Hand-over note after the visit to the rehabilitation research group

They want a powered exercise seat for people who can do no more than sit. The seat leans slightly, the direction of the lean travels slowly all the way round, and the sitter's balance reflexes work the pelvis and trunk. It has no backrest, and a member of staff always stands by. They need five a year for themselves and partner clinics, and they will take the rigs apart and change them between trials.

- Sitter of 100 kg in motion, also when perched on the cushion's side. 200 kg at rest.
- Lean of 1.5 to 2.5 degrees, the same for every sitter. One full round in 72 seconds.
- The sitter always faces the desk, which is 720 mm high.
- Floor space at the desk: 1,200 mm along it and 500 mm deep, footrest not counted.
- Cushion nowhere above 720 mm. Feet supported 380 to 500 mm below the sitting surface.
- One person rolls it to another room, where it must stand fast. Two people lift it over a sill: 45 kg at most, with footrest.
- 100 V wall socket without earth. On the rig 24 V and at most 60 W.
- A stop within the sitter's reach. Motion starts again only by a separate action.
- Where moving parts pass fixed ones within reach, a 25 mm finger gap (ISO 13854) or a cover. A trapped hand must feel no more than 200 N.
- Their software needs to know whether someone is seated, how the seat leans and where it is in its round.
- Dry indoor rooms, level floor.

Price: they can pay about 5,000 dollars a unit for parts and outside work. We build it in our own small machine shop. At five a year there is no money for moulds, dies or welding fixtures, and two fitters assemble with hand tools.

## Design

**What the sitter does to the seat**

The hard case is someone perched on the side of the cushion, whose crest is 168 mm from the centre. With 100 kg there, the moment is 1,000 N × 0.168 m = 168 N m. With 200 kg it is 337 N m. The lean must not change with this, so the seat has to be held down as well as up.

**Making a lean travel round**

| Choice | Taken | Rejected, and why |
|---|---|---|
| Motion | Three posts on a turntable, one 5 mm short | Two actuators under a gimbal: at 100 mm from the centre each needs 168 / 0.1 = 1.7 kN. That means two drives to coordinate, and a control fault changes the lean |
| Seat on posts | Four-point slewing ring on a leaning ring | Sliding pads: the posts' triangle reaches only 50 mm from the centre at its near side, so a sitter at 168 mm lifts the seat off |
| Drive | Gearmotor at the side, 4:1 toothed belt | Gearmotor on the axis: its 8 N m is below the 11 N m estimated, and it blocks the fixed centre |
| Frame | Sawn pipe with bought clamp connectors | Welded frame: needs a fixture, and cannot be changed between trials |

The posts stand on a 100 mm radius. The tangent of the lean is 5 / (1.5 × 100), which is 1.9 degrees. One motor at constant speed does the whole job, and the geometry sets the lean.

**Holding the seat down**

All three posts and heads are alike; only the spacers between them differ. M8 screws pull a swash ring down onto the heads. Its sockets are milled plumb, so the ring leans while the posts stand upright. With 2,000 N on the side, the worst post carries 2,000/3 × (1 + 2 × 168/100) = 2.9 kN down. With the sitter opposite a post, that post is pulled up by 1.6 kN, which is 43 MPa in the M8 screw's 36.6 mm², against 640 at yield in class 8.8. The seat's slewing ring is rated at 800 N m against 337.

**Keeping the sitter facing the desk**

Friction would carry the seat round with the posts. Three fixed inner posts therefore hold a cap with a bronze guide bush. A keyed slide in that bush connects to the seat plate through a cross with three pins. The slide floats 1 mm up and down, and the cross has 1 mm of play along its pins. The slewing ring alone thus places and carries the seat, and the joint only stops it turning. The fixed centre also lets the seat sensor's lead pass straight down without a slip ring.

**Torque, from sitter to motor**

- Weight on the side asks 1,000 N × 0.168 m × 0.033 = 5.6 N m. With friction I estimate 11 N m, still to be tested.
- A friction limiter in the motor pulley slips at 3.5 N m. Times 120/30 teeth, that is 14 N m at the turntable and 140 N at a post's centre.
- The belt is tightened to 110 N a strand. At slip the strands differ by 3.5 N m / 23.9 mm = 147 N, so the slack one keeps about 37 N.
- If the limiter stuck, the motor could overload its 600:1 gearhead: 0.1 × 600 × 0.7 = 42 N m against a rating of 8. The driver's current limit is set to hold it to about 7.7 N m, only 4% under the rating, so it must be checked with a torque wrench.
- 2,000 rpm / 600 / 4 = 0.83 rpm, or 72 seconds a turn.

The motor sits in slots with 8 mm of travel. A jack screw in a small steel tug draws the belt tight before the bolts are locked.

**Fingers**

The outer posts pass the pedestal cap and the guard's notch at 25 mm. Inside them there would be less: 22.5 mm to the inner posts, 17 to 21 mm between the leaning ring and the pedestal cap, 13 to 16 mm between the joint's blocks and the cap, and 12.5 mm between inner posts and turntable bore. A printed sleeve therefore stands in the post ring's bore, turns with the posts and shuts all this off. Its top is cut to the lean and ends 1 mm under the swash ring. A ring glued under the seat plate leaves 3 mm of the 9 mm above the swash ring. The guard's rubber edging hangs down to 3 mm above the turning disc, where 15 mm would stand open. A printed cover boxes in the belt's strands and the small pulley, and a folded guard lies over it.

**Standing at the desk**

The electronics bay sits at the sitter's left, so the frame runs along the desk and is only 368 mm deep over its pipes. A sitter on the far right edge is at 168 mm, inside the wheels, which touch the floor at 178 mm or more. Fore and aft the wheels can touch as near as 148 mm; see the check. Behind the sitter, two feet of 8 mm plate therefore stand 3 mm clear of the floor and reach 275 mm from the centre. If the rig tips with the sitter on the far right edge, the foot on that side takes 981 × 926/1,022 = 889 N, and about 180 N of the rig's own weight. Its two M5 screws sit 68 mm apart on the post, so each carries 1,069 × 105/68 = 1.7 kN sideways and half the load upward. Together that is 1.7 kN, or 122 MPa in shear, where class 8.8 yields at about 370. The castors lock both wheel and swivel.

**Pieces, at five a year**

The price and the lack of moulds decide this table. Bar, plate and pipe are cut on general machines, two housings and a sleeve are printed, and household boxes carry much of the electronics.

| Pieces | Material | Process |
|---|---|---|
| Rails, frame posts, cross pipes, mast | 6063-T6 ribbed pipe, 28 mm | Sawn, some drilled in a jig, anodised |
| Decks, panels, guard, pulley flange | 5052-H32 sheet | Laser; guard folded |
| Turntable discs | 6061-T6 | Milled from plate |
| Posts, heads, post ring, swash ring, cap, pulleys | 6061-T6 | Turned; holes and teeth on the mill |
| Motor plate, brackets, seat plate, rear feet | 6061-T6 | Laser, then milled or drilled |
| Bearing blocks | 6061-T6 | Milled |
| Spacers, slide | Stainless 303 | Turned; slide also milled and ground |
| Joint pins | Stainless 420 | Turned, hardened, ground |
| Guide bush, cross | Phosphor bronze | Turned; milled |
| Belt tug | S235 angle | Sawn, drilled, zinc plated |
| Supply bin, belt cover, finger sleeve | PETG | Printed |
| Seat pan, foam | Plywood, foam | Routed |
| Cushion cover | Stretch mesh | Cut, sewn, stapled |
| Footrest top, ring under the seat plate | ABS sheet | Laser |

The footrest is a bought crate with this top, 155 mm high.

Bought: connectors, castors, both slewing rings, gearmotor, limiter, belt, driver, computer, sensors and power adapter.

**Supply, stop and signals**

A double-insulated adapter in the plastic bin turns 100 V into 24 V, so the frame needs no earth. The latching stop at the sitter's left hand is in series with a relay's coil. The relay feeds both the driver's supply and its enable input, and only a start key closes it again. A mat under the foam reports the sitter, a tilt sensor the lean, and a reed switch one point in each turn. Leads from the bay rise through one grommet in the rear deck. The stop, converter, index and mat plugs each fit only their own socket.

**Assembly and service**

1. Clamp the side frames, join them with the cross pipes, add castors and rear feet.
2. Fit deck, lower disc, bearing and inner posts, then supply bin, upper disc and ring pulley.
3. Fit the drive, lay and tighten the belt, cover it.
4. Fit pedestal cap, post ring, finger sleeve with its low side at the short post, heads, and swash ring with its bearing.
5. Lower the seat plate with its joint into place and screw it down from above.
6. Add guard, mast, bay cover, cushion and electronics; wire up; test stop and limiter.

The cushion comes off with four screws and the bay cover with four knobs, once their leads are unplugged. With guard and belt cover unscrewed, the slackened 1,200 mm belt passes over the seat plate, so the bearings stay in place.

**Check against the brief**

| Target | Verdict |
|---|---|
| 100 kg moving, 200 kg at rest | **Missed** at the castors, the rest to be tested. Seat bearing and post screws hold by calculation; seat pan, deck and turntable bearing need a load test. With 200 kg on the right edge, 40 mm behind the centre, the right rear castor gets 200 × 908/940 × 210/340 = 119 kg plus its share of the rig, about 9 kg, so it exceeds its 100 kg rating. Castors for 150 kg must be fitted, since that makes 128; their height and swing have to be checked against the frame, the rear feet and the 500 mm of depth |
| Lean 1.5 to 2.5 degrees | By the posts, 1.9 all the way round. How far deck and pipes give under a perched sitter isn't shown; the load test must measure it, and they must be stiffened if it passes 0.4 |
| 72 s a round | Met by the ratios; the 11 N m for a perched sitter is to be tested |
| Faces the desk | Met by the keyed slide: even the limiter's 14 N m makes 1.4 kN on the key, or 29 MPa on the bronze, which yields above 100 |
| 1,200 × 500 mm | To be checked with the stronger castors: the present ones make 1,072 × 450 at their worst, and the rear feet bring the depth to 500. If the new ones swing wider than 55 mm, the feet must come in by the difference |
| Cushion up to 720 mm; feet 380 to 500 below | Met: 646 at the highest crest; 438. Both still hold with castors up to 62 mm taller |
| Rolls, then stands fast | Met by locking castors, but the rear feet clear only 3 mm, so two people must lift it over any higher door strip; tipping is treated below |
| 45 kg | To be weighed with the stronger castors and the drum: without them the pieces add up to about 37. That is 4 over our own allowance of 33, which must be corrected |
| 100 V without earth; 24 V, 60 W | Met: about 1.2 A, or 29 W |
| Stop and separate restart | The button is in reach, 313 mm from the seat's centre. The restart isn't shown: the interface board is drawn bare, and its relay and start key must be laid out and tested before release |
| 25 mm finger gap | **Missed** at the cushion's four screws, whose heads stand 21 mm from the swash ring's rim and need a cover. The guard's notch leaves 25.1 mm, which the play in its screw holes can use up, so it must be cut wider by that play. The sleeve covers the gaps of 12.5 to 22.5 mm inside the outer posts. Edging and ring leave 3 mm above the turning disc and above the swash ring |
| 200 N on a hand | **Missed** between the posts and the guard. The leaning ring's slope can turn 14 N m into 14 / (0.072 × 0.033) = 5.9 kN on anything thicker than 17 mm between ring and cap, and a post's inner edge could press with 231 N; the sleeve keeps hands away from every fixed part in there. Straight ahead of a post's centre it is 140 N, and with the 5.6 N m that an off-centre sitter's weight adds, (14 + 5.6) / 0.1 = 196 N. But the guard's corner lies 140 mm from the axis, so a post squeezes a 30 mm thick hand against it at a slant, with a lever of only 54 mm: 19.6 / 0.054 = 363 N. A smooth drum of thin sheet must therefore be wrapped round the posts and turn with them, so that no post can push a hand against the guard, and the notch be cut wider by the sheet's thickness. The force must then be measured on each rig when its limiter is tested |
| Seated, lean, position | Lean and position met by the two-axis tilt sensor; the mat is to be tested with someone perched on the side. It reaches 65 mm out and their weight lies at 168, so expect to fit a wider one |
| 5,000 dollars | Not costed; parts and outside work must be priced before release. Clamped pipe, household boxes, printed covers and the single motor serve it |
| Dry rooms | Met: most steel is stainless, plated, blackened or greased, and the gearmotor's bare shaft and key need no more in dry air |
| Hand tools | Met: screws, clamps and glue; the few press fits need a vice |

The main weaknesses are the castors' rating, the squeeze between posts and guard, and tipping backward. With the wheels trailing rearward they touch the floor 192 mm behind the centre. A sitter 40 mm behind it gives 981 N × 0.152 m = 149 N m, so on the wheels alone a push of about 200 N at the height of the desk's edge would tip the rig, before its own weight is counted. With the wheels trailing forward, about 150 N would. Staff must push the rig up to the desk, so that the wheels trail, and then lock it. The depth limit would let the castors stand only 25 mm further out on each side. Two fixed feet therefore catch the rig 275 mm behind the centre, which uses up the 500 mm of depth. Before they touch, the rig leans back by their 3 mm over the 83 mm from wheel to foot. That takes the sitter's centre of mass, about 850 mm up, 850 × 3/83 = 31 mm further back, and leaves 235 - 31 = 204 mm. The push is then about 981 × 0.204 / 0.72 = 280 N, to be proved by a pull test.

To the buyer: the model that follows does not have the stronger castors, the drum round the posts with its wider notch, the cover for the cushion's screws, or the relay and start key yet. Nobody should sit on a rig until all of these are fitted, so its release waits for them.

design.py (build123d, millimetres) builds the pieces and their assembly, and ends with product, the parts list, where each made piece names the folder of its shop programs. Its other words: bodies: what moves as one, the first standing still; joins: how the copies of a body hold; joints: a tree, each at 0 in the pose drawn; loops: pins that close a linkage; couples: gears, screws, belts and cables; cables: drawn only; order: each copy with the way it comes from, and how far; show: about six seconds of the product at work; beside: lies by the product; seat: steadied by a rider; carries: the load of its use; yearly: how many are made in a year; spec: the ratings, loads, sizes and flows of such a product; drives: what moves each axis; tools: tool points with their payload; unit: two parts of one bought reducer or screw. Part 1 of 4:

FILE: design.py
"""Powered tilting exercise seat: a cushion on three revolving posts, one of them short, on a wheeled pipe frame."""

from functools import cache
from math import asin, atan, cos, degrees, pi, radians, sin, sqrt

from build123d import *

# The turntable's axis is x = y = 0; the sitter faces +x, and the drive lies toward +y.

SIDES = (-1, 1)
UP, DOWN = (0, 0, 1), (0, 0, -1)
RIGHT, LEFT = (1, 0, 0), (-1, 0, 0)
BACK, FORE = (0, 1, 0), (0, -1, 0)
ON_BASE = (Align.CENTER, Align.CENTER, Align.MIN)
HANGING = (Align.CENTER, Align.CENTER, Align.MAX)

# Metric screws
PITCH = {2.5: 0.45, 3: 0.5, 4: 0.7, 5: 0.8, 6: 1, 8: 1.25, 10: 1.5, 12: 1.75}
TAP_DRILL = {2.5: 2.05, 3: 2.5, 4: 3.3, 5: 4.2, 6: 5, 8: 6.8, 10: 8.5, 12: 10.2}
CLEAR = {2.5: 2.9, 3: 3.4, 4: 4.5, 5: 5.5, 6: 6.6, 8: 9, 10: 11, 12: 12.5}
SINK = {4: 9, 5: 11.2, 6: 13.5, 8: 18}
WASHER, LARGE_WASHER = {4: (4.3, 9, 0.8), 5: (5.3, 10, 1)}, (5.3, 15, 1.2)
DRILL_ANGLE = 140
TAPPING_D, TAPPING_PILOT = 4.2, 3.4

# Frame pipe: the 28 mm four-rib section of the GF pipe system, which the bought connectors grip
PIPE_D, PIPE_BODY_D, PIPE_BORE = 28, 25, 22
PIPE_R = PIPE_D / 2
RIB_TIP, RIB_ROOT = 10, 9
TEE_REACH, ELBOW_REACH, SPIGOT_L = 32, 16, 18
FRAME_X = 170
LOW_Z, MID_Z, TOP_Z = 108, 209, 318
POST_FOOT_Z, REAR_POST_TOP_Z = 86, 258
RAIL_END_Y, FRONT_POST_Y, LEG_Y, STRUT_Y, MIDDLE_Y, LOW_CROSS_Y, REAR_Y = -274, -246, -200, 250, 265, 645, 740
DECK_CROSS_YS = (-228, 178)
CROSS_HOLE_XS = (-115, 0, 115)
TIE_Z, SPINE_X = 140, 55
UPRIGHT_YS, UPRIGHT_FOOT_Z, KNOB_Z = (350, 654), 246, 238
UPRIGHT_LEAD = 2  # a chamfer that finds the clamp's socket
MAST_X, MAST_TOP_Z, PANEL_POST_TOP_Z = FRAME_X - (LEG_Y - FRONT_POST_Y), 816, 442
MAST_TIE_Z = 200
SLEEVE_D, SLEEVE_BORE, SLEEVE_L = 8, 5.3, PIPE_D - 0.2
PLUG_FLANGE, PLUG_GRIP, BOND_GAP, CAP_T = 2, 0.08, 0.2, 3
CASTOR_D, CASTOR_W, CASTOR_TRAIL, CASTOR_TURN, CASTOR_RACE_Z = 65, 25, 22, 20, 76
REAR_FOOT_X, REAR_FOOT_T, REAR_FOOT_GAP, REAR_FOOT_BOLT_ZS = 275, 8, 3, (172, 240)  # the castors swing out to 225 in front, and the depth may be 500

# Decks and panels
DECK_Z, DECK_T, DECK_HALF = TOP_Z + PIPE_R, 5, FRAME_X + 1
DECK_TOP = DECK_Z + DECK_T
DECK_FRONT_Y, DECK_SHOULDER_Y, DECK_BACK_Y, DECK_TONGUE_HALF = -258, 230, 280, 125
DECK_OPENING_D, DECK_LUG_W, HEAD_HOLE_D = 270, 26, 10
REAR_DECK_Z, REAR_DECK_T, REAR_DECK_HALF, REAR_DECK_YS = 450, 3, 186, (213, 724)
REAR_DECK_TOP = REAR_DECK_Z + REAR_DECK_T
GROMMET_AT, GROMMET_HOLE = (135, 697), 36
PANEL_T, PANEL_ZS, PANEL_HOLE_ZS = 1.5, (264, 448), (290, 415)
SIDE_PANEL_YS, REAR_PANEL_HALF = (334, 670), 163

# Turntable
DISC_D, DISC_FOOT_D, DISC_FOOT_H, LOWER_DISC_H, DISC_FLOOR, DISC_GAP, UPPER_DISC_H = 330, 316, 4, 13, 6, 1, 8
UPPER_DISC_Z = DECK_TOP + LOWER_DISC_H + DISC_GAP
UPPER_DISC_TOP = UPPER_DISC_Z + UPPER_DISC_H
BEARING_D, BEARING_BORE, BEARING_H, BALL_PATH_D, RACE_OFFSET = 290, 190, 10, 242, 1
BEARING_Z = DECK_TOP + DISC_FLOOR
INNER_RACE_R, OUTER_RACE_R, OUTER_RACE_TURN = 107, 135, 3
BOSS_H, HUB_D, HUB_DROP, PILOT_PLAY = 2, 186, 4, 0.1
OPENING_D, PILOT_D, PILOT_H = 150, 156, 2
MAGNET_D, MAGNET_H, INDEX_TURN = 4, 3, 48
FLANGE_D, FLANGE_T = 202, 2
RING_D, RING_T, RING_SCREW_R, RING_SCREW_SPREAD = 235, 8, 84, 40
POST_D, POST_L, POST_R, SHORT_POST_TURN = 30, 76, 100, 232
POST_THREADS, INNER_POST_THREAD = ((8, 26), (8, 20)), (8, 23)  # size and depth
SPACER_D, SHORT_NECK_L, SHORTFALL = 18, 12, 5
POST_HEAD_L, POST_SPIGOT_D, POST_SPIGOT_L, POST_BORE = 26, 24, 3, 8.4
INNER_POST_D, INNER_POST_L, INNER_POST_R, INNER_POST_TURN, INNER_SPIGOT_D = 35, 130, 45, 70, 16
LEAD_HOLE_D, LEAD_FLANGE_D, LEAD_BORE, LEAD_TURN = 14, 17, 11, 250  # the bore passes the lead's plug

# Belt drive: HTD 5M teeth
BELT_PITCH, BELT_W, BELT_BACK, PITCH_LINE, GROOVE_D, GROOVE_SINK = 5, 15, 1.7, 0.57, 3.2, 0.6
FLANK_ANGLE, FLANK_CUTTER_D, FLANK_L = 20, 3, 2.8  # straight flanks for the rounded tips of HTD
RING_TEETH, MOTOR_TEETH, PULLEY_H, MOTOR_Y = 120, 30, 16, 406
RING_PULLEY_R = RING_TEETH * BELT_PITCH / 2 / pi - PITCH_LINE
MOTOR_PULLEY_R = MOTOR_TEETH * BELT_PITCH / 2 / pi - PITCH_LINE
PULLEY_Z = UPPER_DISC_TOP + FLANGE_T
RING_Z = PULLEY_Z + PULLEY_H
MOTOR_FLANGE_D, MOTOR_PULLEY_H, MOTOR_WEB_T, MOTOR_RECESS_D = 52, 17, 6, 36
MOTOR_PULLEY_Z = PULLEY_Z - FLANGE_T
LIMITER_D, BARREL_D, LIMITER_L, LIMITER_HUB_H, LINING_T, PRESSURE_PLATE_T, SPRING_H, LIMITER_NUT_H = 35, 20, 28, 7, 2, 3, 1.65, 6
SLIP_BUSH_D, SLIP_BUSH_L, SLIP_BUSH_GRIP = 23, 5, 0.06  # a wrapped bush of ISO 3547 in an H7 seat, cut shorter than the pulley's web
SLIP_TORQUE = 3.5  # N m, of the two linings and the bush together, with the belt tight
GEAR_RATIO, MOTOR_RPM = 600, 2000
MOTOR_SQUARE, MOTOR_BOLT_R, MOTOR_TURN, MOTOR_PILOT_D, GEARHEAD_L, MOTOR_L = 60, 35, -45, 40, 76, 52
MOTOR_SHAFT_D, MOTOR_SHAFT_L, MOTOR_KEY_W, MOTOR_KEY_L, MOTOR_KEY_Z = 12, 40, 4, 22, 25
PLATE_T, PLATE_HALF, PLATE_YS, PLATE_TONGUE_HALF, TENSION_TRAVEL = 10, 174, (229, 332, 470), 70, 8
TUG_LEGS, TUG_W, TUG_T, TUG_HOLE_Y, JACK_L = (50, 30), 20, 4, 42, 20
TUG_Y, JACK_DROP = MOTOR_Y + MOTOR_BOLT_R + TUG_HOLE_Y, TUG_T + PLATE_T / 2
PLATE_BOLT_Y, PLATE_BOLT_XS = 245, (-105, -30, 30, 105)
WINDOW_AT, WINDOW_SIZE = (138, 284), (46, 44)
PLATE_TOP = DECK_TOP + PLATE_T
BRACKET_XS, BRACKET_FRONT_Y, BRACKET_HOLES = (112, 170), 124, ((140, 208), (152, 138))
BRACKET_WINDOW_AT, BRACKET_WINDOW = (141, 175), (38, 38)
SENSOR_R, SENSOR_HOLE_RS, SENSOR_H = 168, (182, 192), 9

# Belt cover under the guard; its side is given as distance from the axis and half width
HOOD_SIDE, HOOD_H, HOOD_WALL, HOOD_GAP, HOOD_BOSS_D = [(0, 108), (350, 46), (454, 46)], 36, 2.4, 2.5, 12
HOOD_START, HOOD_SCREWS = 78, [(s * x, y) for x, y in ((64, 275), (28, 458)) for s in SIDES]
CLIP_XS, CLIP_Y, CLIP_EYE_Z = (122, 108), 318, 4  # on and under the motor plate

# Guard
GUARD_HALF, GUARD_T, GUARD_YS, GUARD_ZS = 147, 2.5, (38, 470), (375, 432)
NOTCH_AT, NOTCH_R, TRIM_HALF_TURN = (0, 20), 136, 49  # the posts pass it at 25 or more, the finger gap of ISO 13854
STANDOFF_D, STANDOFFS = 14, [(s * x, y) for x, y in ((88, PLATE_BOLT_Y), (55, 452)) for s in SIDES]
STANDOFF_THREAD = (5, 13)
STANDOFF_L = GUARD_ZS[1] - GUARD_T - PLATE_TOP
EDGING_T, EDGING_YS, EDGING_ZS, CHEEK_T, CHEEK_YS, CHEEK_ZS = 4, (38, 332), (362, 433), 2, (46, 332), (374, 430)  # the edging hangs to 3 above the turning disc

# Pedestal and cardan joint
CAP_D, CAP_H = 120, 12
INNER_POST_Z = BEARING_Z + BOSS_H
CAP_Z = INNER_POST_Z + INNER_POST_L
BUSH_D, BUSH_FLANGE_D, BUSH_FLANGE_T, BUSH_TAIL, BUSH_SCREW_R, RUNNING_PLAY = 32, 50, 4, 26, 20.5, 0.05
SLIDE_D, SLIDE_FLATS, SLIDE_HEAD, SLIDE_BELOW, SLIDE_KEY_W, SLIDE_KEY_L, SLIDE_KEY_Z = 20, 16, 11, 66, 6, 25, -52
KEY_GRIP = 0.02  # P9 key seats
PIN_GROOVE_D, PIN_GROOVE_W = 7, 5.4
CROSS_SIZE, CROSS_WINDOW, PIN_D, ROLL_PIN_L = (56, 40, 14), 26, 8, 26
SIDE_PLAY, FLOAT = 1, 1  # the cross shifts along its pins and the slide in its bush, so that only the seat bearing places the seat
BLOCK_SIZE, BLOCK_R, BLOCK_SCREW_Y = (14, 48, 20), 3, 16
BLOCK_X = (CROSS_SIZE[0] + BLOCK_SIZE[0]) / 2 + SIDE_PLAY
SEAT_PLATE_T, SEAT_PLATE_SQUARE, SEAT_PLATE_HOLE, PAN_SQUARE, PAN_T = 8, 222, 40, 200, 12
SEAT_PLATE_Z = BLOCK_SIZE[2] / 2
PAN_Z = SEAT_PLATE_Z + SEAT_PLATE_T
TNUT_D, TNUT_L, TNUT_FLANGE_D, PAN_RECESS, MAT_SIZE, MAT_AT = 7.5, 9, 19, 1.5, (70, 130), (-40, 0)
TILT_SENSOR_AT, TILT_SENSOR_HOLES, TILT_PILOT = (-45, 152), 42, 2.1

# Swash ring and seat bearing, which hold the seat down at the posts' lean wherever the sitter's weight lies. Heights are from the centre of the cardan joint
SEAT_BEARING_D, SEAT_BEARING_BORE, SEAT_BALL_PATH_D, SEAT_INNER_R, SEAT_OUTER_R = 175, 110, 142, 62, 80.5
SWASH_D, SWASH_BORE, SWASH_T, SOCKET_DEPTH, SWASH_GRIP = 230, 145, 12, 1.5, 10
FINGER_SLEEVE_D, FINGER_SLEEVE_WALL, FINGER_SLEEVE_SPIGOT, FINGER_SLEEVE_GAP = 154, 2.4, 5, 1
GAP_RING_D, GAP_RING_BORE = 220, 180
SEAT_BEARING_Z = SEAT_PLATE_Z - BEARING_H - RACE_OFFSET
SWASH_TOP = SEAT_BEARING_Z + PILOT_H
SWASH_Z = SWASH_TOP - SWASH_T

# The lean, and the centre of the cardan joint, follow from the three posts
POST_TOP = RING_Z + RING_T + POST_L
LEAN = atan(SHORTFALL / (1.5 * POST_R))
SEAT_AXIS = (sin(LEAN) * cos(radians(SHORT_POST_TURN)), sin(LEAN) * sin(radians(SHORT_POST_TURN)), cos(LEAN))
PITCH_ANGLE, ROLL_ANGLE = degrees(atan(SEAT_AXIS[0] / SEAT_AXIS[2])), -degrees(asin(SEAT_AXIS[1]))
NECK_LS = (SHORT_NECK_L, SHORT_NECK_L + SHORTFALL, SHORT_NECK_L + SHORTFALL)
HEAD_TOPS = [POST_TOP + neck + POST_HEAD_L for neck in NECK_LS]
CENTRE_Z = sum(HEAD_TOPS) / 3 - (SWASH_Z + SOCKET_DEPTH) / cos(LEAN)

# Cushion, from the pan's underside. Rows: angle from the front, radius, height of the top seam, of the crest, of the dish
CUSHION_X, COVER_T, HEM_H, HEM_BULGE, HEM_WRAP, PAN_INSET, DISH_Z = -22, 1.5, 21, 5, 15, 3, 63
SIDE_SEAM_X, SEAM_LAP, HEM_FADE, HEM_RADII = 22, 10, 25, (7, 14)  # the hem is a full roll behind the side seams, and flush in front of them
HEM_POINTS = 120
STAPLES, STAPLE_INSET, STAPLE_SIZE = 36, 13, (10, 8, 0.6)
CREST = 0.78  # this and the two slopes are shares of the radius
DISH_SLOPE, BOLSTER_SLOPE = (0.06, 0.54), (0.38, CREST)
CUSHION = [
    (0, 157, 47, 73, 76),
    (20, 163, 47, 65, 65),
    (40, 186, 53, 68, 59),
    (60, 208, 65, 83, 62),
    (80, 216, 75, 91, 67),
    (100, 210, 80, 94, 70),
    (120, 204, 82, 99, 71),
    (140, 200, 83, 106, 71),
    (160, 183, 82, 111, 71),
    (180, 173, 81, 111, 71),
]

# Supply bin
BIN_HALF, BIN_L, BIN_ZS, BIN_WALL, EAR_L, EAR_H, EAR_Z = 135, 170, (192, 258), 3, 82, 26, 233
BIN_Y = MIDDLE_Y + PIPE_R
SADDLE_H, SADDLE_REACH, PRINT_PLAY = 24, 5, 0.3
SUPPLY_SIZE, SUPPLY_AT = (125, 50, 32), (0, 50)
BIN_PORT_X, GLAND_D, GLAND_HOLE, MAINS_PLUG_AT = 105, 16, 16.4, (245, 700)
BIN_NOTCH = (30, 12)  # for the corner of the motor's flange
BIN_PORT_Z = BIN_WALL + SUPPLY_SIZE[2] / 2

# On the rear deck
TUB_AT, TUB_BASE, TUB_MOUTH, TUB_H = (-88, 536), (146, 212), (172, 246), 117
BOX_AT, BOX_BASE, BOX_MOUTH, BOX_H = (88, 530), (140, 232), (144, 240), 120
POT_AT, POT_BASE, POT_MOUTH, POT_H = (14, 697), (54, 38), (64, 46), 122
BOX_WALL, BOX_RIM, LID_CROWN, LID_T, LATCH_SIZE = 1.5, 5, 12, 2, (110, 18)
LID_TOP = REAR_DECK_TOP + BOX_H + LID_T + LID_CROWN
CONVERTER_SIZE, CONVERTER_HOLES = (78, 110, 30), (60, 90)
STOP_AT, STOP_BOX, STOP_HOLES = (130, 285), (56, 56, 44), 36
HUB_AT, HUB_TURN, HUB_SIZE = (-78, 445), -10, (68, 36, 16)
PI_AT, PI_TURN, PI_SIZE, CASE_SIZE, CASE_T = (103, 519), 25, (85, 56), (96, 66), 3
PI_HOLES = [(x, y) for x in (-39, 19) for y in (-24.5, 24.5)]  # Raspberry Pi pattern, 58 x 49
PI_LIFT, PI_HEADROOM, BOARD_T = 4, 18, 1.6
HEADER_AT, HEADER_PITCH, HEADER_COLUMNS = (-10, 24.5), 2.54, 20  # Raspberry Pi header of 40 pins
TXD_PIN, J5_PINS = 8, (14, 16, 18, 22)  # J5's common, run, index and seat go to ground, GPIO23, GPIO24 and GPIO25
# Where the board's connectors stand: 24 V in, motor supply, stop button, converter, computer, index switch, seat mat
SOCKETS = {"J1": (30, 27), "J2": (-28, 27), "J3": (-35, -27), "J4": (-22, -26), "J5": (20, -27), "J6": (44, 9), "J7": (44, -9)}
BOARD_AT, BOARD_SIZE, BOARD_R, BOARD_HOLES, BOARD_LIFT = (92, 606), (100, 66), 2, (91, 57), 10
DRIVER_SIZE, DRIVER_Z, DRIVER_HOLE_ZS, DRIVER_TURN = (36, 18, 128), 690, (698, 805), 225
TAG_SIZE, TAG_X, TAG_T = (150, 88), -54, 0.5

# Footrest
CRATE_AT, CRATE_SIZE, CRATE_RIB, FOOT_PLATE_T = (460, 110), (335, 520, 149), 12, 6
FOOT_RIB_SIZE, FOOT_RIB_YS = (303, 30), (-238, -80, 80, 238)  # they drop into the crate's mouth


def polar(radius, angle):
    return radius * cos(radians(angle)), radius * sin(radians(angle))


def circle_of(radius, count, start=0):
    return [polar(radius, start + k * 360 / count) for k in range(count)]


def corners(width, depth, centre=(0, 0)):
    return [(centre[0] + i * width / 2, centre[1] + j * depth / 2) for i in SIDES for j in SIDES]


def span(ends):
    return ends[1] - ends[0]


def middle(ends):
    return (ends[0] + ends[1]) / 2


INNER_RACE_HOLES = circle_of(INNER_RACE_R, 6)
OUTER_RACE_HOLES = circle_of(OUTER_RACE_R, 6, OUTER_RACE_TURN)
OUTER_POSTS = circle_of(POST_R, 3, SHORT_POST_TURN)
RING_HOLES = [p for s in SIDES for p in circle_of(RING_SCREW_R, 3, SHORT_POST_TURN + s * RING_SCREW_SPREAD)]
INNER_POSTS = circle_of(INNER_POST_R, 3, INNER_POST_TURN)
LEAD_AT = polar(INNER_POST_R, LEAD_TURN)
BUSH_HOLES = circle_of(BUSH_SCREW_R, 3, LEAD_TURN)
SEAT_INNER_HOLES = circle_of(SEAT_INNER_R, 6)
SEAT_OUTER_HOLES = circle_of(SEAT_OUTER_R, 6, 30)
SWASH_SOCKETS = [(x, y, top - CENTRE_Z) for (x, y), top in zip(circle_of(POST_R, 3), HEAD_TOPS)]
BLOCK_HOLES = corners(2 * BLOCK_X, 2 * BLOCK_SCREW_Y)
PAN_HOLES = corners(PAN_SQUARE, PAN_SQUARE)
TILT_HOLES = [(TILT_SENSOR_AT[0] + s * TILT_SENSOR_HOLES / 2, TILT_SENSOR_AT[1]) for s in SIDES]
DECK_HOLES = [(x, y) for y in DECK_CROSS_YS for x in CROSS_HOLE_XS]
PLATE_HOLES = [(x, PLATE_BOLT_Y) for x in PLATE_BOLT_XS]
FLANGE_HOLES = circle_of(MOTOR_BOLT_R, 4, 45)
# The motor stands cornerwise, so that a socket reaches each bolt past the belt; the last bolt is the rear one
MOTOR_SCREWS = [(x, MOTOR_Y + y) for x, y in circle_of(MOTOR_BOLT_R, 4, 225 + MOTOR_TURN)]
BRACKET_SCREWS = [(s * x, y) for s in SIDES for x, y in BRACKET_HOLES]
SENSOR_HOLES = [polar(r, INDEX_TURN) for r in SENSOR_HOLE_RS]
UPRIGHTS = [(s * FRAME_X, y) for s in SIDES for y in UPRIGHT_YS]
CASTORS = [(s * FRAME_X, y) for s in SIDES for y in (LEG_Y, REAR_Y)]
CONVERTER_SCREWS = corners(*CONVERTER_HOLES, BOX_AT)
STOP_SCREWS = [(STOP_AT[0] + s * STOP_HOLES / 2, STOP_AT[1]) for s in SIDES]
BOARD_SCREWS = corners(*BOARD_HOLES, BOARD_AT)
ON_PI = Pos(*PI_AT, LID_TOP) * Rot(0, 0, PI_TURN)
PI_SCREWS = [tuple((ON_PI * Pos(x, y)).position)[:2] for x, y in PI_HOLES]
LID_HOLE_AT, LID_HOLE_D, BOX_PORT_X, BOX_PORT_Z = (48, 553), 14, 22, 60


def facing(point, way, across=None):
    """A place whose z points the given way."""
    return Plane(origin=point, x_dir=across, z_dir=way).location


def point_length(d):
    return d / 2 * cos(radians(DRILL_ANGLE / 2)) / sin(radians(DRILL_ANGLE / 2))


def drilled_depth(size, depth):
    return depth + 3 * PITCH[size]


def drill(places, d, depth):
    """Blind holes that end in the drill's point, along -z of each place."""
    with Locations(*places):
        Cylinder(d / 2, depth, align=HANGING, mode=Mode.SUBTRACT)
        with Locations((0, 0, -depth)):
            Cone(0, d / 2, point_length(d), align=HANGING, mode=Mode.SUBTRACT)


def tap(places, size, depth):
    """Blind tapped holes."""
    drill(places, TAP_DRILL[size], drilled_depth(size, depth))
    with Locations(*places):
        Cylinder(size / 2, depth, align=HANGING, mode=Mode.SUBTRACT)


def through(points, d):
    with Locations(*points):
        Hole(d / 2)


def countersink(points, size, z):
    with Locations(*[(x, y, z) for x, y in points]):
        CounterSinkHole(CLEAR[size] / 2, SINK[size] / 2, counter_sink_angle=90)


def recess(d, depth, place, edge=0.5):
    """A flat-bottomed seat with a lead-in, along -z of the place."""
    with Locations(place):
        Cylinder(d / 2, depth, align=HANGING, mode=Mode.SUBTRACT)
        Cone(d / 2, d / 2 + edge, edge, align=HANGING, mode=Mode.SUBTRACT)


def turned(profile, mode=Mode.ADD):
    """Revolves an outline of (radius, z) about z."""
    with BuildSketch(Plane.XZ) as section:
        Polygon(*profile, align=None)
    face = section.sketch
    revolve(face, Axis.Z, mode=mode)


def tube_profile(bore, d, length, edge=0.5, z=0):
    r, b, top = d / 2, bore / 2, z + length
    outside = [(r - edge, z), (r, z + edge), (r, top - edge), (r - edge, top)]
    return outside + ([(b + edge, top), (b, top - edge), (b, z + edge), (b + edge, z)] if bore else [(0, top), (0, z)])


def flat(width, depth, radius, z=0, centre=(0, 0)):
    with BuildSketch(Plane.XY.offset(z)) as outline:
        with Locations(centre):
            RectangleRounded(width, depth, radius)
    return outline.sketch


def hexagon(across_flats, z=0):
    with BuildSketch(Plane.XY.offset(z)) as outline:
        RegularPolygon(across_flats / 2, 6, major_radius=False)
    return outline.sketch


def block(size, at, align=ON_BASE, mode=Mode.ADD):
    with Locations(at):
        Box(*size, align=align, mode=mode)


def peg(d, length, at, mode=Mode.ADD):
    with Locations(at):
        Cylinder(d / 2, length, align=ON_BASE, mode=mode)


# ---------------------------------------------------------------- Frame pipes

RAIL_L = REAR_Y - LEG_Y - 2 * TEE_REACH
TOP_RAIL_L = MIDDLE_Y - ELBOW_REACH - RAIL_END_Y
CROSS_L = 2 * (FRAME_X - TEE_REACH)
MAST_FOOT_Z = LOW_Z + TEE_REACH
ACROSS_RIBS = PIPE_R * cos(pi / 4 - asin(RIB_TIP / PIPE_D))


@cache
def pipe_section():
    tip, root = sqrt(PIPE_R**2 - RIB_TIP**2 / 4), sqrt(PIPE_BODY_D**2 - RIB_ROOT**2) / 2
    with BuildSketch() as rib:
        with BuildLine():
            Polyline((tip, RIB_TIP / 2), (root, RIB_ROOT / 2), (root, -RIB_ROOT / 2), (tip, -RIB_TIP / 2))
            ThreePointArc((tip, -RIB_TIP / 2), (PIPE_R, 0), (tip, RIB_TIP / 2))
        make_face()
    with BuildSketch() as section:
        Circle(PIPE_BODY_D / 2)
        with PolarLocations(0, 4):
            add(rib.sketch)
        Circle(PIPE_BORE / 2, mode=Mode.SUBTRACT)
    return section.sketch


def pipe(length, holes=()):
    """A length of frame pipe along z. Each hole: height, angle of its mouth, diameter, depth."""
    with BuildPart() as part:
        extrude(pipe_section(), length)
        for z, angle, d, depth in holes:
            with Locations(facing((*polar(PIPE_R, angle), z), (*polar(1, angle), 0))):
                Cylinder(d / 2, depth, align=HANGING, mode=Mode.SUBTRACT)
    return part.part


def panel_pilots(foot_z, angle):
    return [(z - foot_z, angle, TAPPING_PILOT, 8) for z in PANEL_HOLE_ZS]


DECK_PIPE_HOLES = [(CROSS_L / 2 + x, 0, SLEEVE_D + 0.1, PIPE_D) for x in CROSS_HOLE_XS]
REAR_FOOT_HOLES = [(z - POST_FOOT_Z, 90, SLEEVE_D + 0.1, PIPE_D) for z in REAR_FOOT_BOLT_ZS]  # in all front and rear posts, so that none can be mixed up
UPRIGHT_HOLES = panel_pilots(UPRIGHT_FOOT_Z, 0)
PANEL_POST_HOLES = panel_pilots(MAST_FOOT_Z, 270)
MAST_HOLES = PANEL_POST_HOLES + [(z - MAST_FOOT_Z, DRIVER_TURN, CLEAR[4], PIPE_D) for z in DRIVER_HOLE_ZS]


def make_long_rail():
    return pipe(RAIL_L)


def make_top_rail():
    return pipe(TOP_RAIL_L)


def make_rear_post():
    return pipe(REAR_POST_TOP_Z - POST_FOOT_Z, REAR_FOOT_HOLES)


def make_front_post():
    return pipe(TOP_Z - TEE_REACH - POST_FOOT_Z, REAR_FOOT_HOLES)


def make_short_post():
    return pipe(TOP_Z - MID_Z - 2 * TEE_REACH)


def make_strut():
    return pipe(MID_Z - LOW_Z - 2 * TEE_REACH)


def make_cross_pipe():
    return pipe(CROSS_L)


def make_drilled_cross_pipe():
    return pipe(CROSS_L, DECK_PIPE_HOLES)


def make_spine_pipe():
    return pipe(LOW_CROSS_Y - MIDDLE_Y - 2 * TEE_REACH)


def make_upright():
    with BuildPart() as part:
        add(pipe(REAR_DECK_Z - PLUG_FLANGE - UPRIGHT_FOOT_Z, UPRIGHT_HOLES))
        turned([(PIPE_R - UPRIGHT_LEAD, 0), (PIPE_R + 1, 0), (PIPE_R + 1, UPRIGHT_LEAD + 1)], Mode.SUBTRACT)
    return part.part


def make_panel_post():
    return pipe(PANEL_POST_TOP_Z - MAST_FOOT_Z, PANEL_POST_HOLES)


def make_mast():
    return pipe(MAST_TOP_Z - MAST_FOOT_Z, MAST_HOLES)


def make_rear_foot():
    """It catches the rig when it tips backward, and passes over the castor's swing. Its x points away from the sitter's back, its y up."""
    reach, (low, high) = REAR_FOOT_X - FRAME_X, REAR_FOOT_BOLT_ZS
    with BuildPart() as part:
        with BuildSketch() as outline:
            Polygon((-12, low - 12), (reach - 35, 60), (reach - 35, REAR_FOOT_GAP), (reach, REAR_FOOT_GAP), (reach, 40), (12, high + 12), (-12, high + 12), align=None)
            fillet(outline.vertices(), 2)
        extrude(amount=REAR_FOOT_T)
        through([(0, z) for z in REAR_FOOT_BOLT_ZS], CLEAR[5])
    return part.part


# ---------------------------------------------------------------- Decks, panels and guard


def make_front_deck():
    right = [(DECK_HALF, DECK_FRONT_Y), (DECK_HALF, DECK_SHOULDER_Y), (DECK_TONGUE_HALF, DECK_SHOULDER_Y), (DECK_TONGUE_HALF, DECK_BACK_Y)]
    with BuildPart() as part:
        with BuildSketch() as outline:
            Polygon(*right, *[(-x, y) for x, y in reversed(right)], align=None)
            fillet(outline.vertices(), 3)
        extrude(amount=DECK_T)
        with BuildSketch() as opening:  # under the lower disc
            Circle(DECK_OPENING_D / 2)
            with PolarLocations(DECK_OPENING_D / 2, len(INNER_RACE_HOLES)):
                SlotCenterToCenter(DECK_OPENING_D - 2 * INNER_RACE_R, DECK_LUG_W, mode=Mode.SUBTRACT)
            fillet(opening.vertices().filter_by(lambda v: v.center().length > DECK_OPENING_D / 2 - 1 and v.center().length < DECK_OPENING_D), 6)
        extrude(amount=DECK_T, mode=Mode.SUBTRACT)
        countersink(DECK_HOLES, 5, DECK_T)
        through(INNER_RACE_HOLES + PLATE_HOLES, CLEAR[6])
        through([(x, y) for x, y in STANDOFFS if y < DECK_BACK_Y], HEAD_HOLE_D)
        through(BRACKET_SCREWS, 5)
    return part.part


def make_crush_sleeve():
    """It keeps a bolt from squashing the pipe, which it lets be nipped by 0.2"""
    with BuildPart() as part:
        turned(tube_profile(SLEEVE_BORE, SLEEVE_D, SLEEVE_L, 0.3))
    return part.part


def make_rear_deck():
    with BuildPart() as part:
        extrude(flat(2 * REAR_DECK_HALF, span(REAR_DECK_YS), 12, centre=(0, middle(REAR_DECK_YS))), REAR_DECK_T)
        through(UPRIGHTS, CLEAR[8])
        through(CONVERTER_SCREWS + STOP_SCREWS, CLEAR[4])
        through([GROMMET_AT], GROMMET_HOLE)
    return part.part


def panel(width, hole_xs):
    with BuildPart() as part:
        extrude(flat(width, span(PANEL_ZS), 3), PANEL_T)
        through([(x, z - middle(PANEL_ZS)) for x in hole_xs for z in PANEL_HOLE_ZS], CLEAR[4])
    return part.part


def make_side_panel():
    return panel(span(SIDE_PANEL_YS), [y - middle(SIDE_PANEL_YS) for y in UPRIGHT_YS])


def make_rear_panel():
    return panel(2 * REAR_PANEL_HALF, [s * MAST_X for s in SIDES])


def make_guard():
    """A channel whose top lies on z = 0, notched round the turntable."""
    drop = span(GUARD_ZS) - GUARD_T
    with BuildPart() as part:
        with BuildSketch(Plane.XZ.offset(-GUARD_YS[1])):
            with Locations((0, GUARD_T)):
                RectangleRounded(2 * GUARD_HALF, 3 * drop, 2 * GUARD_T, align=(Align.CENTER, Align.MAX))
            RectangleRounded(2 * (GUARD_HALF - GUARD_T), 2 * drop, GUARD_T, align=(Align.CENTER, Align.MAX), mode=Mode.SUBTRACT)
            with Locations((0, -drop)):
                Rectangle(3 * GUARD_HALF, 3 * drop, align=(Align.CENTER, Align.MAX), mode=Mode.SUBTRACT)
        extrude(amount=span(GUARD_YS))
        through([NOTCH_AT], 2 * NOTCH_R)
        through(STANDOFFS, CLEAR[5])
    return part.part


def make_guard_edging():
    with BuildPart() as part:
        extrude(flat(span(EDGING_YS), span(EDGING_ZS), 2), EDGING_T)
    return part.part


def make_guard_cheek():
    with BuildPart() as part:
        extrude(flat(span(CHEEK_YS), span(CHEEK_ZS), 2), CHEEK_T)
    return part.part


def make_guard_standoff():
    with BuildPart() as part:
        turned(tube_profile(0, STANDOFF_D, STANDOFF_L))
        tap([Pos(0, 0, STANDOFF_L), Rot(180, 0, 0)], *STANDOFF_THREAD)
    return part.part


# ---------------------------------------------------------------- Drive


def make_motor_plate():
    front, shoulder, back = PLATE_YS
    right = [(PLATE_HALF, front), (PLATE_HALF, shoulder), (PLATE_HALF - 64, shoulder), (PLATE_TONGUE_HALF, shoulder + 40), (PLATE_TONGUE_HALF, back)]
    with BuildPart() as part:
        with BuildSketch() as outline:
            Polygon(*right, *[(-x, y) for x, y in reversed(right)], align=None)
            fillet(outline.vertices().filter_by(lambda v: v.Y > shoulder - 1 and abs(v.X) < PLATE_HALF - 1), 10)
            fillet(outline.vertices().filter_by(lambda v: abs(v.X) > PLATE_HALF - 1), 2)
            with Locations(*[(s * WINDOW_AT[0], WINDOW_AT[1]) for s in SIDES]):
                RectangleRounded(*WINDOW_SIZE, 5, mode=Mode.SUBTRACT)
            with Locations((0, MOTOR_Y)):
                SlotCenterToCenter(TENSION_TRAVEL, MOTOR_PILOT_D + 2 * PILOT_PLAY, rotation=90, mode=Mode.SUBTRACT)
            with Locations(*MOTOR_SCREWS):
                SlotCenterToCenter(TENSION_TRAVEL, CLEAR[5], rotation=90, mode=Mode.SUBTRACT)
        extrude(amount=PLATE_T)
        through(PLATE_HOLES, CLEAR[6])
        through(STANDOFFS, CLEAR[5])
        through(HOOD_SCREWS, 4)
    return part.part


def make_belt_cover():
    """It lies along x, and boxes in the belt's strands, the small pulley and the nips. Its front fills the guard's notch."""
    bosses = [(y, -x) for x, y in HOOD_SCREWS]
    with BuildPart() as part:
        with BuildSketch() as outline:
            Polygon(*[(x, -y) for x, y in HOOD_SIDE], *reversed(HOOD_SIDE), align=None)
            fillet(outline.vertices().group_by(Axis.X)[-1], 6)
        extrude(amount=HOOD_H)
        with BuildSketch():
            add(outline.sketch)
            offset(amount=-HOOD_WALL, kind=Kind.INTERSECTION)
        extrude(amount=HOOD_H - HOOD_WALL, mode=Mode.SUBTRACT)
        for x, y in bosses:
            peg(HOOD_BOSS_D, HOOD_H, (x, y, 0))
        through(bosses, CLEAR[4])
        through([(0, 0)], RING_D + 2 * HOOD_GAP)
        block((2 * HOOD_START, RING_D, HOOD_H), (0, 0, 0), mode=Mode.SUBTRACT)
        peg(DISC_D + 2 * HOOD_GAP, UPPER_DISC_TOP + HOOD_GAP - PLATE_TOP, (0, 0, 0), Mode.SUBTRACT)
        block((4 * HOOD_WALL, TUG_W + 2, TUG_T + 1), (HOOD_SIDE[-1][0], 0, 0), mode=Mode.SUBTRACT)
    return part.part


def make_belt_tug():
    """An angle under the motor's rear bolt, with its origin on the heel. Its jack screw bears on the plate's edge and draws the belt to 110 N a strand"""
    reach, drop = TUG_LEGS
    with BuildPart() as part:
        with BuildSketch(Plane.YZ):
            Polygon((0, 0), (reach, 0), (reach, TUG_T), (TUG_T, TUG_T), (TUG_T, drop), (0, drop), align=None)
        extrude(amount=TUG_W / 2, both=True)
        through([(0, TUG_HOLE_Y)], CLEAR[5])
        peg(5, TUG_T, facing((0, 0, JACK_DROP), BACK), Mode.SUBTRACT)
    return part.part


def make_thrust_bracket():
    """The motor plate bears on it against the belt's pull."""
    with BuildPart() as part:
        extrude(flat(span(BRACKET_XS), PLATE_YS[0] - BRACKET_FRONT_Y, 2, centre=(middle(BRACKET_XS), middle((BRACKET_FRONT_Y, PLATE_YS[0])))), PLATE_T)
        extrude(flat(*BRACKET_WINDOW, 5, centre=BRACKET_WINDOW_AT), PLATE_T, mode=Mode.SUBTRACT)
        through(BRACKET_HOLES, CLEAR[5])
        through(SENSOR_HOLES, 3)
    return part.part


def toothed_rim(radius, teeth, z):
    """HTD 5M grooves: a drilled root, and two milled flanks that open the mouth to 3.7 for the belt's 3 mm tooth."""
    with BuildSketch() as groove:
        Circle(GROOVE_D / 2)
        for angle in (-FLANK_ANGLE, FLANK_ANGLE):
            with Locations(polar(FLANK_L / 2, angle)):
                SlotCenterToCenter(FLANK_L, FLANK_CUTTER_D, rotation=angle)
    with BuildSketch(Plane.XY.offset(z)) as rim:
        Circle(radius)
        with PolarLocations(radius - GROOVE_SINK, teeth):
            add(groove.sketch, mode=Mode.SUBTRACT)
    return rim.sketch


def make_ring_pulley():
    with BuildPart() as part:
        extrude(toothed_rim(RING_PULLEY_R, RING_TEETH, 0), PULLEY_H)
        through([(0, 0)], OPENING_D + 2)
        turned(tube_profile(OPENING_D, PILOT_D - PILOT_PLAY, FLANGE_T + PULLEY_H + 2 * PILOT_H, z=-FLANGE_T - PILOT_H))
        through(RING_HOLES, CLEAR[6])
    return part.part


def make_pulley_flange():
    with BuildPart() as part:
        Cylinder(FLANGE_D / 2, FLANGE_T, align=ON_BASE)
        through([(0, 0)], PILOT_D + 0.2)
        through(RING_HOLES, CLEAR[6])
    return part.part


def make_motor_pulley():
    """Its web is squeezed between the torque limiter's linings, and holds the bush on which it slips. The belt rests on its flange, and lifts off upward."""
    with BuildPart() as part:
        extrude(toothed_rim(MOTOR_PULLEY_R, MOTOR_TEETH, FLANGE_T), MOTOR_PULLEY_H)
        peg(MOTOR_FLANGE_D, FLANGE_T, (0, 0, 0))
        with Locations(Rot(180, 0, 0)):
            CounterSinkHole(SLIP_BUSH_D / 2, SLIP_BUSH_D / 2 + 0.5, counter_sink_angle=90)
        recess(MOTOR_RECESS_D, FLANGE_T + MOTOR_PULLEY_H - MOTOR_WEB_T, Pos(0, 0, FLANGE_T + MOTOR_PULLEY_H))
    return part.part


# ---------------------------------------------------------------- Turntable

BEARING_ROOM_D = BEARING_D + 4
ROOF_Z = BEARING_Z + RACE_OFFSET + BEARING_H - UPPER_DISC_Z
MAGNET_Z = UPPER_DISC_H / 2


def make_lower_disc():
    rim, boss, boss_top = DISC_D / 2, (BEARING_BORE - PILOT_PLAY) / 2, DISC_FLOOR + BOSS_H
    with BuildPart() as part:
        turned([(0, 0), (DISC_FOOT_D / 2, 0), (DISC_FOOT_D / 2, DISC_FOOT_H), (rim, DISC_FOOT_H), (rim, LOWER_DISC_H - 0.5), (rim - 0.5, LOWER_DISC_H),
                (BEARING_ROOM_D / 2, LOWER_DISC_H), (BEARING_ROOM_D / 2, DISC_FLOOR), (boss, DISC_FLOOR), (boss, boss_top - 0.5), (boss - 0.5, boss_top), (0, boss_top)])
        through(INNER_RACE_HOLES, CLEAR[6])
        through([LEAD_AT], LEAD_HOLE_D)
        with Locations(*[(x, y, boss_top) for x, y in INNER_POSTS]):
            CounterBoreHole(CLEAR[8] / 2, INNER_SPIGOT_D / 2, PILOT_H + 0.5)
    return part.part


def make_upper_disc():
    rim, seat, bore, top = DISC_D / 2, (BEARING_D + PILOT_PLAY) / 2, OPENING_D / 2, UPPER_DISC_H
    with BuildPart() as part:
        turned([(bore, -HUB_DROP), (HUB_D / 2, -HUB_DROP), (HUB_D / 2, ROOF_Z), (seat, ROOF_Z), (seat, 0.5), (seat + 0.5, 0), (rim, 0), (rim, top - 0.5), (rim - 0.5, top),
                (PILOT_D / 2 + 0.5, top), (PILOT_D / 2, top - 0.5), (PILOT_D / 2, top - PILOT_H - 0.5), (bore, top - PILOT_H - 0.5)])
        countersink(OUTER_RACE_HOLES, 6, top)
        through(RING_HOLES, 6)
        peg(MAGNET_D + 0.1, MAGNET_H, facing((*polar(rim, INDEX_TURN), MAGNET_Z), (*polar(-1, INDEX_TURN), 0)), Mode.SUBTRACT)
    return part.part


def make_post_ring():
    rim, bore, step = RING_D / 2, OPENING_D / 2, PILOT_H + 0.5
    with BuildPart() as part:
        turned([(bore, step), (PILOT_D / 2, step), (PILOT_D / 2, 0.5), (PILOT_D / 2 + 0.5, 0), (rim - 0.5, 0), (rim, 0.5), (rim, RING_T - 0.5), (rim - 0.5, RING_T),
                (bore + 0.5, RING_T), (bore, RING_T - 0.5)])
        countersink(RING_HOLES, 6, RING_T)
        with Locations(*[facing((x, y, 0), DOWN) for x, y in OUTER_POSTS]):
            CounterSinkHole(CLEAR[8] / 2, SINK[8] / 2, counter_sink_angle=90)
    return part.part


def make_outer_post():
    with BuildPart() as part:
        turned(tube_profile(0, POST_D, POST_L))
        tap([Pos(0, 0, POST_L)], *POST_THREADS[0])
        tap([Rot(180, 0, 0)], *POST_THREADS[1])
        recess(SPACER_D + PILOT_PLAY, PILOT_H, Pos(0, 0, POST_L))
    return part.part


def tip_spacer(neck):
    """Its ends stand in the post and in the post's head."""
    with BuildPart() as part:
        turned(tube_profile(POST_BORE, SPACER_D, neck + 2 * PILOT_H, 0.3))
    return part.part


def make_short_spacer():
    return tip_spacer(SHORT_NECK_L)


def make_long_spacer():
    return tip_spacer(SHORT_NECK_L + SHORTFALL)


def make_post_head():
    r, spigot, shoulder = POST_D / 2, (POST_SPIGOT_D - PILOT_PLAY) / 2, POST_HEAD_L - POST_SPIGOT_L
    with BuildPart() as part:
        turned([(0, 0), (r - 1, 0), (r, 1), (r, shoulder - 0.5), (r - 0.5, shoulder), (spigot, shoulder), (spigot, POST_HEAD_L - 0.5), (spigot - 0.5, POST_HEAD_L), (0, POST_HEAD_L)])
        through([(0, 0)], POST_BORE)
        recess(SPACER_D + PILOT_PLAY, PILOT_H, Rot(180, 0, 0))
    return part.part


def make_swash_ring():
    """It is bolted down on the three unequal posts, and so leans; their sockets and screws stand plumb in it. Its origin is the centre of the cardan joint"""
    rim, bore, seat = SWASH_D / 2, SWASH_BORE / 2, (SEAT_BEARING_D + PILOT_PLAY) / 2
    with BuildPart() as part:
        turned([(bore, SWASH_Z + 0.5), (bore + 0.5, SWASH_Z), (rim - 1, SWASH_Z), (rim, SWASH_Z + 1), (rim, SWASH_TOP - 1), (rim - 1, SWASH_TOP),
                (seat + 0.5, SWASH_TOP), (seat, SWASH_TOP - 0.5), (seat, SEAT_BEARING_Z), (bore, SEAT_BEARING_Z)])
        with Locations(*[facing((x, y, SWASH_Z), DOWN) for x, y in SEAT_OUTER_HOLES]):
            CounterSinkHole(CLEAR[5] / 2, SINK[5] / 2, counter_sink_angle=90)
        for point in SWASH_SOCKETS:
            floor = Rot(0, -degrees(LEAN), 0) * Pos(*point)
            peg(POST_SPIGOT_D, POST_SPIGOT_L, floor * Rot(180, 0, 0), Mode.SUBTRACT)
            with Locations(floor * Pos(0, 0, SWASH_GRIP + 1)):
                CounterSinkHole(CLEAR[8] / 2, SINK[8] / 2 + 1, counter_sink_angle=90)
    return part.part


def make_finger_sleeve():
    """Glued in the post ring's bore, it turns with the posts and keeps fingers off the pedestal. Its top is cut to the swash ring's lean."""
    r, spigot_r, wall = FINGER_SLEEVE_D / 2, (OPENING_D - PRINT_PLAY) / 2, FINGER_SLEEVE_WALL
    top = CENTRE_Z + (SWASH_Z - FINGER_SLEEVE_GAP) / cos(LEAN) - RING_Z - RING_T
    with BuildPart() as part:
        turned([(spigot_r - wall, -FINGER_SLEEVE_SPIGOT), (spigot_r, -FINGER_SLEEVE_SPIGOT), (spigot_r, 0), (r, 0), (r, top + 2 * wall), (r - wall, top + 2 * wall),
                (r - wall, wall), (spigot_r - wall, 0)])
        split(bisect_by=Plane(origin=(0, 0, top), z_dir=SEAT_AXIS), keep=Keep.BOTTOM)
    return part.part


def make_inner_post():
    spigot, r = (INNER_SPIGOT_D - PILOT_PLAY) / 2, INNER_POST_D / 2
    foot = [(0, -PILOT_H), (spigot - 0.5, -PILOT_H), (spigot, 0.5 - PILOT_H), (spigot, 0), (r - 0.5, 0), (r, 0.5)]
    with BuildPart() as part:
        turned(foot + [(x, INNER_POST_L - z) for x, z in reversed(foot)])
        tap([Pos(0, 0, INNER_POST_L + PILOT_H), facing((0, 0, -PILOT_H), DOWN)], *INNER_POST_THREAD)
    return part.part


# ---------------------------------------------------------------- Pedestal and cardan joint

SLIDE_KEYWAY = SLIDE_D / 2 + 2.8  # DIN 6885 for a 20 mm shaft
SLIDE_KEY_SEAT = SLIDE_D / 2 - 3.5
PITCH_PIN, ROLL_PIN = (CROSS_SIZE[1], CROSS_SIZE[1] / 2), (ROLL_PIN_L, BLOCK_SIZE[0] / 2)  # length, and place of the groove


def make_pedestal_cap():
    with BuildPart() as part:
        turned(tube_profile(BUSH_D, CAP_D, CAP_H))
        countersink(INNER_POSTS, 8, CAP_H)
        for x, y in INNER_POSTS:
            peg(INNER_SPIGOT_D, PILOT_H + 0.5, (x, y, 0), Mode.SUBTRACT)
        through(BUSH_HOLES, 4)
        through([LEAD_AT], LEAD_HOLE_D)
    return part.part


def make_guide_bush():
    bore, seat, flange, tail = SLIDE_D / 2, (BUSH_D - RUNNING_PLAY) / 2, BUSH_FLANGE_D / 2, -BUSH_FLANGE_T - BUSH_TAIL
    with BuildPart() as part:
        turned([(bore + 0.5, tail), (seat - 0.5, tail), (seat, tail + 0.5), (seat, -BUSH_FLANGE_T), (flange, -BUSH_FLANGE_T), (flange, 0), (seat, 0),
                (seat, CAP_H - 0.5), (seat - 0.5, CAP_H), (bore + 0.5, CAP_H), (bore, CAP_H - 0.5), (bore, tail + 0.5)])
        block((SLIDE_KEYWAY, SLIDE_KEY_W + RUNNING_PLAY, CAP_H - tail), (SLIDE_KEYWAY / 2, 0, tail), mode=Mode.SUBTRACT)
        through(BUSH_HOLES, CLEAR[4])
    return part.part


def make_slide():
    """Its key keeps the seat from turning with the posts; it carries no weight. Its origin is the centre of the cardan joint."""
    with BuildPart() as part:
        turned(tube_profile(0, SLIDE_D - RUNNING_PLAY, SLIDE_BELOW + SLIDE_HEAD, z=-SLIDE_BELOW))
        for s in SIDES:
            block((SLIDE_D, SLIDE_D, 2 * SLIDE_HEAD), (0, s * (SLIDE_FLATS + SLIDE_D) / 2, -SLIDE_HEAD), mode=Mode.SUBTRACT)
        peg(PIN_D, SLIDE_D, facing((0, -SLIDE_D / 2, 0), BACK), Mode.SUBTRACT)
        peg(5, SLIDE_HEAD, (0, 0, 0), Mode.SUBTRACT)
        with BuildSketch(Plane.YZ.offset(SLIDE_KEY_SEAT)):
            with Locations((0, SLIDE_KEY_Z + SLIDE_KEY_L / 2)):
                SlotOverall(SLIDE_KEY_L, SLIDE_KEY_W - KEY_GRIP, rotation=90)
        extrude(amount=SLIDE_D / 2 - SLIDE_KEY_SEAT, mode=Mode.SUBTRACT)
    return part.part


def make_cross():
    length, width, height = CROSS_SIZE
    with BuildPart() as part:
        extrude(flat(length, width, 8, -height / 2), height)
        extrude(flat(CROSS_WINDOW, SLIDE_FLATS + 2 * SIDE_PLAY, 3.5, -height / 2), height, mode=Mode.SUBTRACT)
        peg(PIN_D, width, facing((0, -width / 2, 0), BACK), Mode.SUBTRACT)
        peg(PIN_D, length, facing((-length / 2, 0, 0), RIGHT), Mode.SUBTRACT)
    return part.part


def pivot_pin(length, groove_z):
    """A set screw's tip stands in the groove."""
    with BuildPart() as part:
        turned(tube_profile(0, PIN_D - RUNNING_PLAY, length))
        with BuildSketch(Plane.XY.offset(groove_z)):
            Circle(PIN_D)
            Circle(PIN_GROOVE_D / 2, mode=Mode.SUBTRACT)
        extrude(amount=PIN_GROOVE_W / 2, both=True, mode=Mode.SUBTRACT)
    return part.part


def make_pitch_pin():
    return pivot_pin(*PITCH_PIN)


def make_roll_pin():
    return pivot_pin(*ROLL_PIN)


def make_bearing_block():
    thickness, length, height = BLOCK_SIZE
    with BuildPart() as part:
        extrude(flat(thickness, length, BLOCK_R, -height / 2), height)
        peg(PIN_D, thickness, facing((-thickness / 2, 0, 0), RIGHT), Mode.SUBTRACT)
        peg(5, height / 2, (0, 0, 0), Mode.SUBTRACT)
        through([(0, s * BLOCK_SCREW_Y) for s in SIDES], 6)
    return part.part


def block_pocket(s):
    return flat(BLOCK_SIZE[0] + PILOT_PLAY, BLOCK_SIZE[1] + PILOT_PLAY, BLOCK_R + PILOT_PLAY / 2, centre=(s * BLOCK_X, 0))

def make_seat_plate():
    """Its boss centres it in the seat bearing, and has a pocket for each bearing block."""
    boss = (SEAT_BEARING_BORE - PILOT_PLAY) / 2
    with BuildPart() as part:
        extrude(flat(SEAT_PLATE_SQUARE, SEAT_PLATE_SQUARE, (SEAT_PLATE_SQUARE - PAN_SQUARE) / 2), SEAT_PLATE_T)
        turned([(0, -BOSS_H), (boss - 0.5, -BOSS_H), (boss, 0.5 - BOSS_H), (boss, 0), (0, 0)])
        for s in SIDES:
            extrude(block_pocket(s), -BOSS_H, mode=Mode.SUBTRACT)
        through([(0, 0)], SEAT_PLATE_HOLE)
        through([LEAD_AT], LEAD_HOLE_D)
        through(PAN_HOLES, CLEAR[6])
        countersink(SEAT_INNER_HOLES, 5, SEAT_PLATE_T)
        countersink(BLOCK_HOLES, 6, SEAT_PLATE_T)
    return part.part


def make_gap_ring():
    """Cut from the footrest's sheet and glued under the seat plate, it leaves 3 above the turning swash ring."""
    with BuildPart() as part:
        peg(GAP_RING_D, FOOT_PLATE_T, (0, 0, 0))
        through([(0, 0)], GAP_RING_BORE)
    return part.part


# ---------------------------------------------------------------- Cushion


def contour(height, share=1, grow=0):
    """A closed curve round the cushion, at a share of its radius. height: a number, or a function of seam, crest and dish."""
    rows = CUSHION + [(360 - angle, *rest) for angle, *rest in reversed(CUSHION[:-1])]
    points = [Vector(*polar(share * r + grow, angle), height(*levels) if callable(height) else height) + Vector(CUSHION_X, 0, 0) for angle, r, *levels in rows]
    heading = (points[1] - points[-2]) / 2
    return Wire([Edge.make_spline(points, [heading, heading], parameters=list(range(len(points))), scale=False)])


def ease(share, ends):
    return (1 - cos(pi * min(max((share - ends[0]) / span(ends), 0), 1))) / 2


def crown(t):
    """The contours of the top, t under the cloth's outside: a roll from the seam up to the crest, then down into the dish."""
    def roll(angle):
        out, up = polar(1, angle)
        return contour(lambda s, c, d: s + up * (c - s - t), CREST + out * (1 - CREST), -t * out)

    def hollow(share):
        return contour(lambda s, c, d: DISH_Z - t + (d - DISH_Z) * ease(share, DISH_SLOPE) + (c - d) * ease(share, BOLSTER_SLOPE), share)

    return [roll(angle) for angle in range(0, 90, 15)] + [hollow(CREST * k / 13) for k in range(13, 0, -1)]


def cloth(runs, closed=False):
    """A panel of the cover. runs(t) gives its runs of contours, t under the cloth's outside; a closed panel begins at a flat middle."""
    faces, starts, ends = [], [], []
    for t in (0, COVER_T):
        side = runs(t)
        faces += [face for run in side for face in Shell.make_loft(run).faces()]
        starts.append(side[0][0])
        ends.append(side[-1][-1])
    faces += [Face(start) for start in starts] if closed else Shell.make_loft(starts).faces()
    return Solid(Shell(faces + Shell.make_loft(ends).faces())).fix()


def top_panel(t):
    """The crown, and the allowance that goes down behind the bands."""
    top = crown(t)[::-1]
    return [top, [top[-1], contour(min(seam for _, _, seam, *_ in CUSHION) - SEAM_LAP, 1, -t)]]


def make_seat_cover():
    """The top panel of stretch mesh. Spray adhesive holds it down in the foam's dish."""
    with BuildPart() as part:
        add(cloth(top_panel, closed=True))
    return part.part


def band(foot_z, keep):
    """A strip round the cushion, from the top seam down; the side seams part the front one from the rest. Its edges lie flat, without their turned-in allowance"""
    def wall(t):
        return [[contour(lambda s, c, d: s, 1, COVER_T - t), contour(foot_z, 1, COVER_T - t)]]

    with BuildPart() as part:
        add(cloth(wall))
        split(bisect_by=Plane.YZ.offset(SIDE_SEAM_X), keep=keep)
    return part.part


def make_side_band():
    return band(HEM_H, Keep.BOTTOM)


def make_front_band():
    return band(HEM_RADII[0], Keep.TOP)


def hem_line(level):
    """A closed curve round the cushion. level(bulge, radius) gives its distance outside the top seam, and its height."""
    outline, points = contour(0).edge(), []
    for k in range(HEM_POINTS + 1):
        point = outline @ (k / HEM_POINTS)
        full = 1 - ease(point.X, (SIDE_SEAM_X - HEM_FADE, SIDE_SEAM_X))
        grow, z = level(full * (HEM_BULGE + 0.5), HEM_RADII[0] + full * span(HEM_RADII))
        points.append(point + grow * (point - Vector(CUSHION_X, 0, 0)).normalized() + Vector(0, 0, z))
    heading = (points[1] - points[-2]) / 2
    return Wire([Edge.make_spline(points, [heading, heading], parameters=list(range(len(points))), scale=False)])


def hem(t):
    """The allowance behind the bands, the hem's shoulder and roll, and the part that is stapled under the pan."""
    def roll(angle):
        out, down = polar(1, angle)
        return hem_line(lambda bulge, r: (bulge - r + (r - t) * out, r - (r - t) * down))

    # Where the shoulder slopes, the cloth's inside lies lower than its outside
    seam, under = hem_line(lambda bulge, r: (-t, HEM_H - t * bulge / 10)), [roll(angle) for angle in (0, 22.5, 45, 67.5, 90)]
    return [[hem_line(lambda bulge, r: (-t, HEM_H + SEAM_LAP)), seam],
            [seam, hem_line(lambda bulge, r: (0.7 * bulge - t, (HEM_H + r) / 2 - t * bulge / 16)), under[0]],
            under, [under[-1], hem_line(lambda bulge, r: (-PAN_INSET - HEM_WRAP, t))]]


def make_seat_hem():
    with BuildPart() as part:
        add(cloth(hem))
    return part.part
